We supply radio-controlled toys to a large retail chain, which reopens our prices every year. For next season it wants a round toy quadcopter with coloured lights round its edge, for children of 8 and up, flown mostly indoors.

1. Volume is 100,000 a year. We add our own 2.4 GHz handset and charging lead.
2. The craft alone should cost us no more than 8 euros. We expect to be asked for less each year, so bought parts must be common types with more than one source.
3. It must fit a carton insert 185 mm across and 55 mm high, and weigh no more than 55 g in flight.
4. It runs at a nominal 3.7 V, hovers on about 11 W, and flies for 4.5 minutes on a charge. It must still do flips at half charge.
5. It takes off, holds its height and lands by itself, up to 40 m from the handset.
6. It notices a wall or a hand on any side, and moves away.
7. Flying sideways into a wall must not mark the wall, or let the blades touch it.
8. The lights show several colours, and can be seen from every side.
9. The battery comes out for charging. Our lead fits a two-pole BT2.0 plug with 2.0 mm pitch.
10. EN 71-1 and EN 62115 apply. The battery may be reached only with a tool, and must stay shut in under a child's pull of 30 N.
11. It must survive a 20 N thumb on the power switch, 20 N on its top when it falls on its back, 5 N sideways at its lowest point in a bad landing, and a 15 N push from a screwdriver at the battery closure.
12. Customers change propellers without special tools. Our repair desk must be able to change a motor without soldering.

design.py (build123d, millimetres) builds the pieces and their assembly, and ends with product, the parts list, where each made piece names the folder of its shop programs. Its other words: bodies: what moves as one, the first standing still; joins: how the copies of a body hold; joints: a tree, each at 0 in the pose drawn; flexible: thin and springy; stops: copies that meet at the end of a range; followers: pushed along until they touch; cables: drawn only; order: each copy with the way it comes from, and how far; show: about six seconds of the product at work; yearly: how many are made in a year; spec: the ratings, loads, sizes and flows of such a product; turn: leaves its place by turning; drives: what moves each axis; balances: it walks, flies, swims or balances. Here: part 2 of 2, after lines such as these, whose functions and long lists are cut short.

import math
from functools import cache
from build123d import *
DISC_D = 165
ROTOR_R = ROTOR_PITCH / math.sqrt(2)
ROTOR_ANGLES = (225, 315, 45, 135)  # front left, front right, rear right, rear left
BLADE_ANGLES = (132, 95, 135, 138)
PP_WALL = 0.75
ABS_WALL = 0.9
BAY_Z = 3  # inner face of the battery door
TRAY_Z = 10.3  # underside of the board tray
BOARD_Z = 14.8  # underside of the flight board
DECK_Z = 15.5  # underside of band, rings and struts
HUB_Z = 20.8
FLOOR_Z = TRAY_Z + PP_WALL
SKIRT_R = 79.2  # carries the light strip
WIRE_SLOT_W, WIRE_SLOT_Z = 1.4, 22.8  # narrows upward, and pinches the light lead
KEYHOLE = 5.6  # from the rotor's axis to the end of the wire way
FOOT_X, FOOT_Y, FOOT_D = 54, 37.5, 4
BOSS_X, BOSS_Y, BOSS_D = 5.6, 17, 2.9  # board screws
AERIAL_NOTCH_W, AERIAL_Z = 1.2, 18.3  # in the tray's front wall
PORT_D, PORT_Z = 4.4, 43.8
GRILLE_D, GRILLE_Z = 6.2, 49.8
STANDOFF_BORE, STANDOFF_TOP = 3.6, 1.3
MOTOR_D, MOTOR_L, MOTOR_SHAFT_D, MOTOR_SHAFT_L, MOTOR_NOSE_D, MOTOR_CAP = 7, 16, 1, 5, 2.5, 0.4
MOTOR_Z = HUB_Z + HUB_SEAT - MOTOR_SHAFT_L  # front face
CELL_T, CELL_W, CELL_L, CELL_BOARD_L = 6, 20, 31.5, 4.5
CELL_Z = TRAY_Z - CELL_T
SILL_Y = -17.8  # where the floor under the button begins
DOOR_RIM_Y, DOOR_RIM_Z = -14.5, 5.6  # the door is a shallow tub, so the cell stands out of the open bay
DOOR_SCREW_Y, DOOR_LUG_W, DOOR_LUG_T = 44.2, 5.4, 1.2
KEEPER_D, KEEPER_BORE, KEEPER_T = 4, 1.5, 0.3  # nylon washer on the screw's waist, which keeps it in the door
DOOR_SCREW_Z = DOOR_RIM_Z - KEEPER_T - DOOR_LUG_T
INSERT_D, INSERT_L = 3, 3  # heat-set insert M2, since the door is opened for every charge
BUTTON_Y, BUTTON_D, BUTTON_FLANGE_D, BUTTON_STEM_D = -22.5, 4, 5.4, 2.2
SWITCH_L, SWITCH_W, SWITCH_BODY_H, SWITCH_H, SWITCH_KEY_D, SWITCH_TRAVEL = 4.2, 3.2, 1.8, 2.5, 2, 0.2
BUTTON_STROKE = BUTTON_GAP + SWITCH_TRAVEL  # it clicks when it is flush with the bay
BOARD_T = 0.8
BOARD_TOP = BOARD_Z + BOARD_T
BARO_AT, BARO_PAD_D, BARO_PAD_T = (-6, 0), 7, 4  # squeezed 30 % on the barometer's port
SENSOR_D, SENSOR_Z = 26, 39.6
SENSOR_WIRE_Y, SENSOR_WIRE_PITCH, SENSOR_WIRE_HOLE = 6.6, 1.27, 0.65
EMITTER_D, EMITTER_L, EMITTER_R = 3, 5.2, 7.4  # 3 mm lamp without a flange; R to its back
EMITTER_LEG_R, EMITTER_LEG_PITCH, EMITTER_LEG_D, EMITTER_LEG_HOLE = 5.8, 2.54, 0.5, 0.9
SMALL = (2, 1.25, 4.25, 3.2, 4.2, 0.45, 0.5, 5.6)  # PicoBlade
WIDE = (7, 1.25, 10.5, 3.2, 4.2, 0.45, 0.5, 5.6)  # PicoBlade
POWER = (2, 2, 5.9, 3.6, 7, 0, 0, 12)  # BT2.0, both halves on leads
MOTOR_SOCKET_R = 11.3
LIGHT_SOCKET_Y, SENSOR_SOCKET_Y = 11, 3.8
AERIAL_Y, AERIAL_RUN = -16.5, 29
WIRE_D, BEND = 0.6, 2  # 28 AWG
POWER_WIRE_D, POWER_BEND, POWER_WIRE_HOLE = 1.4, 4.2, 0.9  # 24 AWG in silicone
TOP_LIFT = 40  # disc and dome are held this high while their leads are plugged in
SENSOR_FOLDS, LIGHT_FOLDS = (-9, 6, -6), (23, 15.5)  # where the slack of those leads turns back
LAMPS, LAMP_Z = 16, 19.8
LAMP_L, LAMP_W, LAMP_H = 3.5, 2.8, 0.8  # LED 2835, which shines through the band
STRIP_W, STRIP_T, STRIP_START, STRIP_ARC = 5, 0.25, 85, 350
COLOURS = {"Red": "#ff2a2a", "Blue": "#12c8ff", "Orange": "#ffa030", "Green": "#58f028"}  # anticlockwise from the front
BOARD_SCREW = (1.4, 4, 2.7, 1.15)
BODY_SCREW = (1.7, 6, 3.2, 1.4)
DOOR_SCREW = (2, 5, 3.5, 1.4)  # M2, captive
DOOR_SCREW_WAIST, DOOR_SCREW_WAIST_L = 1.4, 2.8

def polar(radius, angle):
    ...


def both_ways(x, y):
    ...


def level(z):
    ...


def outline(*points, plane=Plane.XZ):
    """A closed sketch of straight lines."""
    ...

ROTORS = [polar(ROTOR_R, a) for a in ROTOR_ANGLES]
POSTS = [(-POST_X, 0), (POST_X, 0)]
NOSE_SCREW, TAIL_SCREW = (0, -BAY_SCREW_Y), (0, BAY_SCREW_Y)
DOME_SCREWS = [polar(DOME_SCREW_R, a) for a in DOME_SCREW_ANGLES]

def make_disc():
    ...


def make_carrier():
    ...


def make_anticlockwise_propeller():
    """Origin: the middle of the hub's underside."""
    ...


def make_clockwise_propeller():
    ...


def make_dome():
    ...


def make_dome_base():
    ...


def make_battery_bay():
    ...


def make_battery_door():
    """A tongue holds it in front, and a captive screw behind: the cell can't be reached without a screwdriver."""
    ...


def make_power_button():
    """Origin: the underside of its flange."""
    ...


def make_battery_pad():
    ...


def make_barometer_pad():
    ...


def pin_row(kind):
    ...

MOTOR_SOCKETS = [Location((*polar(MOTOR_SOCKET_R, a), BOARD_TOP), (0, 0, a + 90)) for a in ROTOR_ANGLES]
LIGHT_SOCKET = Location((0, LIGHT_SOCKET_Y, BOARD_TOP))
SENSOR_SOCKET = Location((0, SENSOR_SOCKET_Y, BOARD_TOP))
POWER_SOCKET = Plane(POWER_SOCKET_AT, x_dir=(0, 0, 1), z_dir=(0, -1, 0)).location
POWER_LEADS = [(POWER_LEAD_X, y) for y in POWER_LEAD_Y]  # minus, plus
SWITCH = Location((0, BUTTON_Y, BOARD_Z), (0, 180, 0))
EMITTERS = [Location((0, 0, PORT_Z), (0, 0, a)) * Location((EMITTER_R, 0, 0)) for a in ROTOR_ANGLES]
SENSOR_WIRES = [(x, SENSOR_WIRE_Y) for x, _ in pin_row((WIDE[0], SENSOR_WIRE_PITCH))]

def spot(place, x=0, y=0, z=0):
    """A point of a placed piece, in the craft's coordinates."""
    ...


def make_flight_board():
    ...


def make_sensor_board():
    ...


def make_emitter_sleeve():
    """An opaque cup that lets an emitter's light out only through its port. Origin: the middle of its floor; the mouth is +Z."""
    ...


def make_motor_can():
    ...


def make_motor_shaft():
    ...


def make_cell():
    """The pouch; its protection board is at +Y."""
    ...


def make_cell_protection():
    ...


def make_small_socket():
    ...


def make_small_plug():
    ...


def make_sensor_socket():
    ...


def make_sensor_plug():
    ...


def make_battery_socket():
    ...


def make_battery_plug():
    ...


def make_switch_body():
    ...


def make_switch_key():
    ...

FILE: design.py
def make_emitter():
    """A 3 mm lamp that shines along +X, its legs bent down to the board. Origin: the middle of its back."""
    reach, drop = EMITTER_R - EMITTER_LEG_R, PORT_Z - SENSOR_Z + 0.6
    with BuildPart() as emitter:
        with BuildSketch() as section:
            Rectangle(EMITTER_L, EMITTER_D / 2, align=(Align.MIN, Align.MIN))
            fillet(section.vertices().group_by(Axis.X)[-1].sort_by(Axis.Y)[-1], EMITTER_D / 2 - 0.15)
        revolve(axis=Axis.X)
        for side in (-1, 1):
            leg = EMITTER_LEG_D / 2
            extrude(outline((0.2, leg), (-reach - leg, leg), (-reach - leg, -drop), (-reach + leg, -drop), (-reach + leg, -leg), (0.2, -leg),
                            plane=Plane.XZ.offset(side * EMITTER_LEG_PITCH / 2)), leg, both=True)
    return emitter.part


def make_light_strip():
    """A self-adhesive flexible circuit, with a resistor beside each lamp."""
    with BuildPart() as strip:
        with BuildSketch(Plane.XZ.rotated((0, 0, STRIP_START))):
            with Locations((SKIRT_R, LAMP_Z)):
                Rectangle(STRIP_T, STRIP_W, align=(Align.MIN, Align.CENTER))
        revolve(axis=Axis.Z, revolution_arc=STRIP_ARC)
        with Locations((0, 0, LAMP_Z)):
            with PolarLocations(SKIRT_R + STRIP_T + 0.1, LAMPS, 3.5):
                Box(0.4, 1.6, 0.8)
    return strip.part


def make_lamp():
    """A flat LED that shines along +X. Origin: the middle of its back."""
    with BuildPart() as lamp:
        with BuildSketch(Plane.YZ):
            RectangleRounded(LAMP_L, LAMP_W, 0.2)
        extrude(amount=LAMP_H)
    return lamp.part


def make_aerial():
    """A quarter wave at 2.4 GHz, which lies in the notch of the tray's front wall. Origin: its hole, on top of the board."""
    height = AERIAL_Z - BOARD_TOP
    with BuildPart() as aerial:
        with BuildLine():
            FilletPolyline((0, 0, -BOARD_T - 0.5), (0, 0, height), (0, -AERIAL_RUN, height), radius=BEND)
        with BuildSketch(level(-BOARD_T - 0.5)):
            Circle(WIRE_D / 2 - 0.03)
        sweep()
    return aerial.part


def screw(size, shank=None):
    """A pan-head screw with a cross recess; without the outline of a shank, one for plastics. Origin: under the head."""
    d, length, head, high = size
    shank = shank or ((0.1 * d, -length), (d / 2, 0.8 * d - length), (d / 2, 0))
    with BuildPart() as part:
        revolve(outline((0, -length), *shank, (head / 2, 0), (head / 2, 0.6 * high), (0.35 * head, high), (0, high)), Axis.Z)
        with BuildSketch(level(high)):
            Rectangle(head / 2, d / 4)
            Rectangle(d / 4, head / 2)
        extrude(amount=-high / 2, mode=Mode.SUBTRACT)
    return part.part


def make_door_screw():
    d, length = DOOR_SCREW[:2]
    waist = DOOR_SCREW_WAIST / 2
    return screw(DOOR_SCREW, ((d / 2 - 0.2, -length), (d / 2, 0.2 - length), (d / 2, -DOOR_SCREW_WAIST_L), (waist, -DOOR_SCREW_WAIST_L), (waist, 0)))


def make_door_washer():
    with BuildPart() as washer:
        with BuildSketch():
            Circle(KEEPER_D / 2)
            Circle(KEEPER_BORE / 2, mode=Mode.SUBTRACT)
        extrude(amount=-KEEPER_T)
    return washer.part


def make_door_insert():
    with BuildPart() as insert:
        with BuildSketch():
            Circle(INSERT_D / 2)
            Circle(DOOR_SCREW[0] / 2, mode=Mode.SUBTRACT)
        extrude(amount=-INSERT_L)
    return insert.part


def make_board_screw():
    return screw(BOARD_SCREW)


def make_body_screw():
    return screw(BODY_SCREW)


def lamp_places(colour):
    first = list(COLOURS).index(colour)
    return [Location((0, 0, LAMP_Z), (0, 0, -90 + k * 360 / LAMPS)) * Location((SKIRT_R + STRIP_T, 0, 0))
            for k in range(first, LAMPS, len(COLOURS))]


def propeller_place(k):
    return Location((*ROTORS[k], HUB_Z), (0, 0, BLADE_ANGLES[k]))


if __name__ == "__main__":
    can, shaft, lamp, emitter, sleeve = make_motor_can(), make_motor_shaft(), make_lamp(), make_emitter(), make_emitter_sleeve()
    small_socket, small_plug, board_screw, body_screw = make_small_socket(), make_small_plug(), make_board_screw(), make_body_screw()
    assembly = Compound(children=[
        Location() * make_carrier(),  # Carrier-1
        Location() * make_disc(),  # Disc-1
        Location() * make_dome_base(),  # Dome base-1
        Location() * make_dome(),  # Dome-1
        *[Location((x, y, MOTOR_Z)) * can for x, y in ROTORS],  # Motor can
        *[Location((x, y, MOTOR_Z)) * shaft for x, y in ROTORS],  # Motor shaft
        *[propeller_place(k) * make_clockwise_propeller() for k in (0, 2)],  # Clockwise propeller
        *[propeller_place(k) * make_anticlockwise_propeller() for k in (1, 3)],  # Anticlockwise propeller
        Location((0, 0, BOARD_Z)) * make_flight_board(),  # Flight board-1
        Location((*BARO_AT, FLOOR_Z)) * make_barometer_pad(),  # Barometer pad-1
        *[Location((x, y, BOARD_TOP)) * board_screw for x, y in both_ways(BOSS_X, BOSS_Y)],  # Board screw
        *[place * small_socket for place in (*MOTOR_SOCKETS, LIGHT_SOCKET)],  # Small socket
        *[place * small_plug for place in (*MOTOR_SOCKETS, LIGHT_SOCKET)],  # Small plug
        SENSOR_SOCKET * make_sensor_socket(),  # Sensor socket-1
        SENSOR_SOCKET * make_sensor_plug(),  # Sensor plug-1
        POWER_SOCKET * make_battery_socket(),  # Battery socket-1
        POWER_SOCKET * make_battery_plug(),  # Battery plug-1
        Location((0, AERIAL_Y, BOARD_TOP)) * make_aerial(),  # Aerial-1
        SWITCH * make_switch_body(),  # Switch body-1
        SWITCH * make_switch_key(),  # Switch key-1
        Location((0, 0, SENSOR_Z)) * make_sensor_board(),  # Sensor board-1
        *[place * emitter for place in EMITTERS],  # Emitter
        *[place * Rot(0, 90, 0) * sleeve for place in EMITTERS],  # Emitter sleeve
        *[Location((x, y, SENSOR_Z - STANDOFF_TOP), (180, 0, 0)) * body_screw for x, y in DOME_SCREWS],  # Body screw
        *[Location((x, y, TRAY_Z - ABS_WALL), (180, 0, 0)) * body_screw for x, y in (*POSTS, TAIL_SCREW)],  # Body screw
        Location((*NOSE_SCREW, DOOR_RIM_Z), (180, 0, 0)) * body_screw,  # Body screw-6
        Location() * make_light_strip(),  # Light strip-1
        *[place * lamp for place in lamp_places("Red")],  # Red lamp
        *[place * lamp for place in lamp_places("Blue")],  # Blue lamp
        *[place * lamp for place in lamp_places("Orange")],  # Orange lamp
        *[place * lamp for place in lamp_places("Green")],  # Green lamp
        Location() * make_battery_bay(),  # Battery bay-1
        Location((0, BUTTON_Y, BAY_Z)) * make_power_button(),  # Power button-1
        Location((0, 0, CELL_Z)) * make_cell(),  # Cell-1
        Location((0, 0, CELL_Z)) * make_cell_protection(),  # Cell protection-1
        Location() * make_battery_door(),  # Battery door-1
        Location((0, 0, BAY_Z)) * make_battery_pad(),  # Battery pad-1
        Location((0, DOOR_SCREW_Y, TRAY_Z)) * make_door_insert(),  # Door insert-1
        Location((0, DOOR_SCREW_Y, DOOR_RIM_Z)) * make_door_washer(),  # Door washer-1
        Location((0, DOOR_SCREW_Y, DOOR_SCREW_Z), (180, 0, 0)) * make_door_screw(),  # Door screw-1
    ])


# ---------------------------------------------------------------- Wiring

UP, DOWN, FRONT, BACK = [0, 0, 1], [0, 0, -1], [0, -1, 0], [0, 1, 0]


def wire(colour, *points, d=WIRE_D):
    return {"d": d, "finish": f"{colour} plastic", "through": [["craft", list(at), list(way)] for at, way in points]}


def motor_wire(k, side, colour):
    """From the brush cap down, up the keyhole, along the arm under its hooks, and over into the plug."""
    def at(r, z, apart=WIRE_D / 2 + 0.02):
        return spot(Location((0, 0, 0), (0, 0, ROTOR_ANGLES[k])), r, side * apart, z)
    inward = (*polar(-1, ROTOR_ANGLES[k]), 0)
    riser, ledge, run = ROTOR_R - KEYHOLE + 0.9, MOTOR_Z - MOTOR_L + MOTOR_CAP, DECK_Z + PP_WALL + 0.8
    loop, plug_top, pole = MOTOR_SOCKET_R + 2 * BEND, BOARD_TOP + SMALL[7], SMALL[1] / 2
    return wire(colour, (at(riser + 2 * BEND, ledge), DOWN), (at(riser + BEND, ledge - BEND), inward), (at(riser, ledge), UP),
                (at(riser, run - BEND), UP), (at(riser - BEND, run), inward), (at(loop + BEND, run), inward),
                (at(loop, run + BEND), UP), (at(loop, plug_top), UP), (at(loop - BEND, plug_top + BEND, pole), inward),
                (at(MOTOR_SOCKET_R, plug_top, pole), DOWN))


def folds(x, z, places, out, rise):
    """Points of a lead that runs the way out at the height z, and turns back at each place, one fold higher (rise 1) or lower (-1)."""
    points = []
    for y in places:
        points += [((x, y, z), (0, out, 0)), ((x, y + out * BEND, z + rise * BEND), (0, 0, rise)), ((x, y, z + 2 * rise * BEND), (0, -out, 0))]
        z, out = z + 2 * rise * BEND, -out
    return points


def light_wire(side, colour):
    """From the plug through a service loop of 52 mm to the slot under the rear web, which grips it, and on to the pads on the strip's back."""
    x, slot = side * WIRE_D / 2, WIRE_SLOT_Z - 0.8
    high = slot + 2 * BEND * len(LIGHT_FOLDS)
    return wire(colour, ((side * SMALL[1] / 2, LIGHT_SOCKET_Y, BOARD_TOP + SMALL[7]), UP), ((x, LIGHT_SOCKET_Y, high - BEND), UP),
                ((x, LIGHT_SOCKET_Y + BEND, high), BACK), *folds(x, high, LIGHT_FOLDS, 1, -1),
                ((x, SKIRT_R - 15, slot), BACK), ((x, SKIRT_R, LAMP_Z + 1), BACK))


def sensor_wire(k, colour):
    """Up to the sensor board, 76 mm long. The seven are taped flat and creased, so that they close like a concertina under the foam's shaft."""
    x, top = pin_row(WIDE)[k][0], BOARD_TOP + WIDE[7]
    high = top + BEND + 2 * BEND * len(SENSOR_FOLDS)
    return wire(colour, ((x, SENSOR_SOCKET_Y, top), UP), ((x, SENSOR_SOCKET_Y - BEND, top + BEND), FRONT), *folds(x, top + BEND, SENSOR_FOLDS, -1, 1),
                ((x, SENSOR_WIRE_Y - BEND, high), BACK), ((x, SENSOR_WIRE_Y, high + BEND), UP), ((*SENSOR_WIRES[k], SENSOR_Z), UP))


def flying_lead(k, colour):
    """From the board down through the tray, and round the bay's tail to the socket, which it lets hang 25 mm out of the open bay."""
    (x, y), (_, end, z) = POWER_LEADS[k], spot(POWER_SOCKET, pin_row(POWER)[k][0])
    return wire(colour, ((x, y, BOARD_Z), DOWN), ((x, y, z + POWER_BEND), DOWN), ((x, y + POWER_BEND, z), BACK), ((x, end, z), BACK),
                ((x + POWER_BEND, end + POWER_BEND, z), (1, 0, 0)), ((x + 2 * POWER_BEND, end, z), FRONT), d=POWER_WIRE_D)


def cell_lead(k, colour):
    """Straight from the protection board to the plug."""
    x, y, z = spot(POWER_SOCKET, pin_row(POWER)[k][0], 0, POWER[7])
    return wire(colour, ((x, CELL_L / 2, z), BACK), ((x, y, z), BACK), d=POWER_WIRE_D)


def copies(name, count, first=1):
    return [f"{name}-{k}" for k in range(first, first + count)]


def put(names, way=UP, travel=30):
    return {"put": [names] if isinstance(names, str) else names, "from": way, "travel": travel}


def made(folder, material, finish):
    return {"folder": folder, "material": material, "finish": finish}


def bought(name, material, finish, grams):
    return {"bought": name, "material": material, "finish": finish, "grams": grams}


MOTOR = "coreless motor 7 x 16, shaft 1, 3.7 V, 60000 rpm"
CELL = "lithium polymer pouch cell 602030, 3.7 V, 300 mAh, 25 C, with 12 A protection board and leads"
STRIP = "self-adhesive flexible LED strip 5 mm, 16 LEDs 2835 in four colours, 3.7 V 0.6 W"
TACT = "tactile switch 4.2 x 3.2 x 2.5, surface mount, 4 N"
SMOKE, BAND_SMOKE = "#756b62 translucent plastic", "#574e47 clear plastic"
ROTOR_NAMES = ("front left rotor", "front right rotor", "rear right rotor", "rear left rotor")
PROPELLERS = ("Clockwise propeller-1", "Anticlockwise propeller-1", "Clockwise propeller-2", "Anticlockwise propeller-2")
SPINS = (DOWN, UP, DOWN, UP)
LEAD_COLOURS = (("red", "blue"), ("white", "black")) * 2
ALL_LAMPS = [name for colour in COLOURS for name in copies(f"{colour} lamp", LAMPS // len(COLOURS))]

product = {
    "name": "Disc quadcopter with rim lights",
    "yearly": 100000,
    "pieces": {
        "Disc": made("disc", "foam", "#2e2f34 plastic"),
        "Carrier": made("carrier", "PP", BAND_SMOKE),  # tinted; the lamps shine through it
        "Dome": made("dome", "ABS", SMOKE),  # a clear grade, tinted, that passes infrared
        "Dome base": made("dome_base", "ABS", SMOKE),
        "Clockwise propeller": made("clockwise_propeller", "PP", "#1c1c1e plastic"),
        "Anticlockwise propeller": made("anticlockwise_propeller", "PP", "#1c1c1e plastic"),
        "Battery bay": made("battery_bay", "ABS", "#4a4540 plastic"),
        "Battery door": made("battery_door", "ABS", "#4a4540 plastic"),
        "Power button": made("power_button", "ABS", "#1c1c1e plastic"),
        "Flight board": made("flight_board", "FR4", "green"),
        "Sensor board": made("sensor_board", "FR4", "black"),
        "Emitter sleeve": made("emitter_sleeve", "silicone", "black rubber"),
        "Barometer pad": made("barometer_pad", "foam", "black foam"),
        "Battery pad": made("battery_pad", "foam", "black foam"),
        "Motor can": bought(MOTOR, "steel, nickel plated", "nickel", 2.5),
        "Motor shaft": bought(MOTOR, "stainless steel", "steel", 0.15),
        "Cell": bought(CELL, "foil pouch, lithium polymer", "silver foil", 7.2),
        "Cell protection": bought(CELL, "circuit board under polyimide tape", "yellow tape", 0.5),
        "Light strip": {**bought(STRIP, "polyimide and copper", "#574e47 plastic", 0.9), "flexible": True},
        **{f"{colour} lamp": bought(STRIP, "epoxy", f"{shade} plastic", 0.02) for colour, shade in COLOURS.items()},
        # An emitter goes into its sleeve with straight legs, which are bent down afterwards.
        "Emitter": bought("infrared LED 3 mm without flange, 940 nm, 1.3 V 0.04 W", "epoxy, tinned leads", "#14141c plastic", 0.11),
        "Aerial": {**bought("wire aerial for 2.4 GHz, 31 mm, insulated", "copper wire in pvc", "white plastic", 0.03), "flexible": True},
        "Switch body": bought(TACT, "pa6, tinned terminals", "black plastic", 0.06),
        "Switch key": bought(TACT, "pom", "grey plastic", 0.01),
        "Small socket": bought("PicoBlade board socket, 2 poles, 1.25 pitch, upright, 2 A", "pa6, tinned pins", "white plastic", 0.05),
        "Small plug": bought("PicoBlade plug, 2 poles, 1.25 pitch, 2 A", "pa6", "white plastic", 0.03),
        "Sensor socket": bought("PicoBlade board socket, 7 poles, 1.25 pitch, upright, 1 A", "pa6, tinned pins", "white plastic", 0.14),
        "Sensor plug": bought("PicoBlade plug, 7 poles, 1.25 pitch, 1 A", "pa6", "white plastic", 0.1),
        "Battery socket": bought("BT2.0 cable socket, 2 poles, 1 mm round pins, 9 A", "pa6, tinned pins", "white plastic", 0.14),
        "Battery plug": bought("BT2.0 battery plug, 2 poles, 9 A", "pa6", "white plastic", 0.1),
        "Board screw": {"bought": "TAPPING 1.4x4"},
        "Body screw": {"bought": "TAPPING 1.7x6"},
        "Door screw": {**bought("captive pan-head screw M2 x 5, waisted shank", "steel", "zinc steel", 0.18),
                       "threads": [{"male": True, "d": DOOR_SCREW[0], "pitch": 0.4, "from": [0, 0, -DOOR_SCREW_WAIST_L], "to": [0, 0, -DOOR_SCREW[1]]}]},
        "Door washer": {**bought("retaining washer for M2, 4 x 1.5 x 0.3", "pa6", "white plastic", 0.004), "flexible": True},
        "Door insert": {"bought": "INSERT M2x3"},
    },
    "bodies": {
        "craft": ["Carrier-1"],
        **{name: [f"Motor shaft-{k + 1}", PROPELLERS[k]] for k, name in enumerate(ROTOR_NAMES)},
        "button": ["Power button-1"],
        "switch key": ["Switch key-1"],
    },
    "joins": [
        # The clip holds a motor against the thrust, and the pads against its torque.
        *[[can, "Carrier-1", how] for can in copies("Motor can", 4) for how in ("press", "snap")],
        *[[PROPELLERS[k], f"Motor shaft-{k + 1}", "press"] for k in range(4)],
        *[[part, "Flight board-1", "solder"] for part in (*copies("Small socket", 5), "Sensor socket-1", "Switch body-1", "Aerial-1")],
        *[[a, b, "press"] for a, b in zip(copies("Small plug", 5), copies("Small socket", 5))],
        ["Sensor plug-1", "Sensor socket-1", "press"],
        ["Battery plug-1", "Battery socket-1", "press"],
        *[[part, "Sensor board-1", "solder"] for part in copies("Emitter", 4)],
        *[[a, b, "press"] for a, b in zip(copies("Emitter sleeve", 4), copies("Emitter", 4))],
        *[[part, "Light strip-1", "solder"] for part in ALL_LAMPS],
        ["Light strip-1", "Disc-1", "glue"],  # its own adhesive, on primed foam; the band shuts it in
        ["Battery pad-1", "Battery door-1", "glue"],
        ["Door insert-1", "Battery bay-1", "press"],  # heat-set from above, against a shoulder
    ],
    "joints": [
        *[{"name": name, "type": "hinge", "on": "craft", "moves": name, "at": [*ROTORS[k], MOTOR_Z], "axis": SPINS[k]}
          for k, name in enumerate(ROTOR_NAMES)],
        {"name": "button", "type": "slide", "on": "craft", "moves": "button", "at": [0, BUTTON_Y, BAY_Z], "axis": UP,
         "range": [0, BUTTON_STROKE]},
        {"name": "switch key", "type": "slide", "on": "craft", "moves": "switch key", "at": [0, BUTTON_Y, BOARD_Z - SWITCH_H], "axis": UP,
         "range": [0, SWITCH_TRAVEL]},
    ],
    "followers": [{"joint": "switch key", "between": ["Switch key-1", "Power button-1"], "toward": -1}],
    "stops": [{"joint": "button", "at": 0, "between": ["Power button-1", "Battery bay-1"]},
              {"joint": "button", "at": BUTTON_STROKE, "between": ["Power button-1", "Switch key-1"]}],  # the key bottoms
    # Direct drive, 0.58 mN m an ampere over 0.1 A of idling. The craft hovers at 26,000 rpm on 0.52 mN m and 1 A a motor.
    # Full throttle lifts 78 g at half charge (33,000 rpm, 0.85 mN m, 1.6 A), and 86 g on a fresh cell (35,000 rpm, 0.95 mN m, 1.7 A).
    "drives": [{"joint": name, "by": [f"Motor can-{k + 1}", f"Motor shaft-{k + 1}"], "rated": 0.0006, "peak": 0.0011,
                "speed": 36500 * 6, "brake": False} for k, name in enumerate(ROTOR_NAMES)],
    "balances": True,
    # BAT    3.7 V, 3 A hovering: cell, plug, flying lead, J7, shunt R12, power transistor Q7.
    #        The controller reads the shunt through U5, and holds full throttle and the run-up to it to 7 A (cell 7.5 A, protection 12 A).
    #        The button SW1 turns Q7 and Q8 on, the controller holds them by Q6, and a second press cuts everything, motors included.
    # VSW    3.7 V from Q7. Motors 1 to 4, 1.7 A each: J1 to J4, switched by Q1 to Q4 (5 A), a pair of motor leads each.
    #        Light strip, 0.16 A: J5, switched by Q5, light leads.
    # +3V0   3 V, 70 mA, from the regulator U4, which Q8 feeds past the motors' transistor:
    #        controller and radio U1 with the aerial, inertial sensor U2, barometer U3,
    #        and by J6 and the seven sensor wires the dome's receiver and its four emitters, each with its own transistor.
    # The motors have no brakes or encoders.
    "cables": [
        *[motor_wire(k, side, colour) for k in range(4) for side, colour in zip((-1, 1), LEAD_COLOURS[k])],
        light_wire(-1, "red"), light_wire(1, "black"),
        *[sensor_wire(k, colour) for k, colour in enumerate(("yellow", "green", "red", "white", "black", "blue", "orange"))],
        *[lead(k, colour) for lead in (flying_lead, cell_lead) for k, colour in enumerate(("black", "red"))],
    ],
    "order": [
        {"put": ["Carrier-1"]},
        *[put([f"Motor can-{k}", f"Motor shaft-{k}"]) for k in range(1, 5)],
        put("Barometer pad-1"),
        {"group": "flight board", "steps": [
            {"put": ["Flight board-1"]},
            put(["Switch body-1", "Switch key-1"], DOWN, 10),
            put([*copies("Small socket", 5), "Sensor socket-1", "Aerial-1"], UP, 10),
        ]},
        put("@flight board"),  # its flying lead is passed down through the tray first
        put(copies("Board screw", 4)),
        put(copies("Small plug", 4)),
        *[{"group": f"emitter {k}", "steps": [{"put": [f"Emitter sleeve-{k}"]}, put(f"Emitter-{k}", [*polar(1, a), 0], 15)]}
          for k, a in enumerate(ROTOR_ANGLES, 1)],
        {"group": "sensor board", "steps": [{"put": ["Sensor board-1"]}, *[put(f"@emitter {k}", UP, 10) for k in range(1, 5)]]},
        {"group": "dome", "steps": [
            {"put": ["Dome base-1"]}, put("@sensor board", UP, 15), put("Dome-1", UP, 15), put(copies("Body screw", 2), DOWN, 35),
        ]},
        {"group": "top", "steps": [{"put": ["Disc-1"]}, put(["Light strip-1", *ALL_LAMPS], DOWN, 10), put("@dome", UP, 35)]},
        # The top is held at TOP_LIFT with both its leads hanging down, and they reach their sockets on the open board.
        put(["Small plug-5", "Sensor plug-1"], UP, 10),
        put("@top", UP, TOP_LIFT),
        {"group": "bay", "steps": [{"put": ["Battery bay-1"]}, put("Door insert-1", UP, 10), put("Power button-1", UP, 15)]},
        put("@bay", DOWN, 20),
        put(copies("Body screw", 4, 3), DOWN, 20),
        put(list(PROPELLERS)),
        # The cell is plugged in outside the bay, and laid in with the plug behind it.
        {"group": "battery plug", "steps": [{"put": ["Battery socket-1"]}, put("Battery plug-1", FRONT, 10)]},
        put("@battery plug", DOWN, 20),
        put(["Cell-1", "Cell protection-1"], DOWN, 20),
        put("Door washer-1", DOWN, 10),  # on the bay's lug, with the craft on its back; the screw's thread springs through it
        {"group": "door", "steps": [{"put": ["Battery door-1"]}, put("Battery pad-1", UP, 10)]},
        {**put("@door", [0, 1, -0.3], 15), "turn": {"at": [0, SILL_Y, BAY_Z], "axis": [1, 0, 0], "angle": -15}},
        put("Door screw-1", DOWN, 10),
    ],
    "show": [
        {"move": {"button": BUTTON_STROKE}, "seconds": 0.3},
        {"move": {"button": 0}, "light": True, "seconds": 0.3},
        {"move": dict(zip(ROTOR_NAMES, (360, 360, 360, 360))), "seconds": 1, "steady": True},
        {"move": dict(zip(ROTOR_NAMES, (2160, 2160, 2160, 2160))), "seconds": 2, "steady": True},
        {"move": dict(zip(ROTOR_NAMES, (2880, 2880, 3240, 3240))), "seconds": 1.2, "steady": True},
        {"move": dict(zip(ROTOR_NAMES, (3960, 3600, 4320, 3960))), "seconds": 1.2, "steady": True},
    ],
    "spec": {"size": [DISC_D, DISC_D, 50], "grams": 48, "volts": 3.7, "watts": 11, "run_hours": 0.075,
             "loads": [{"on": "Power button-1", "newtons": 20, "way": UP},  # a thumb
                       {"on": "Battery bay-1", "newtons": 15, "way": UP, "at": [0, DOOR_SCREW_Y, DOOR_RIM_Z]},  # a screwdriver
                       {"on": "Carrier-1", "newtons": 5, "way": [0, 1, 0], "at": [FOOT_X, FOOT_Y, 1]},  # a foot caught on landing
                       {"on": "Dome-1", "newtons": 20, "way": DOWN, "at": [0, 0, GRILLE_Z]}]},  # a fall on its back
}
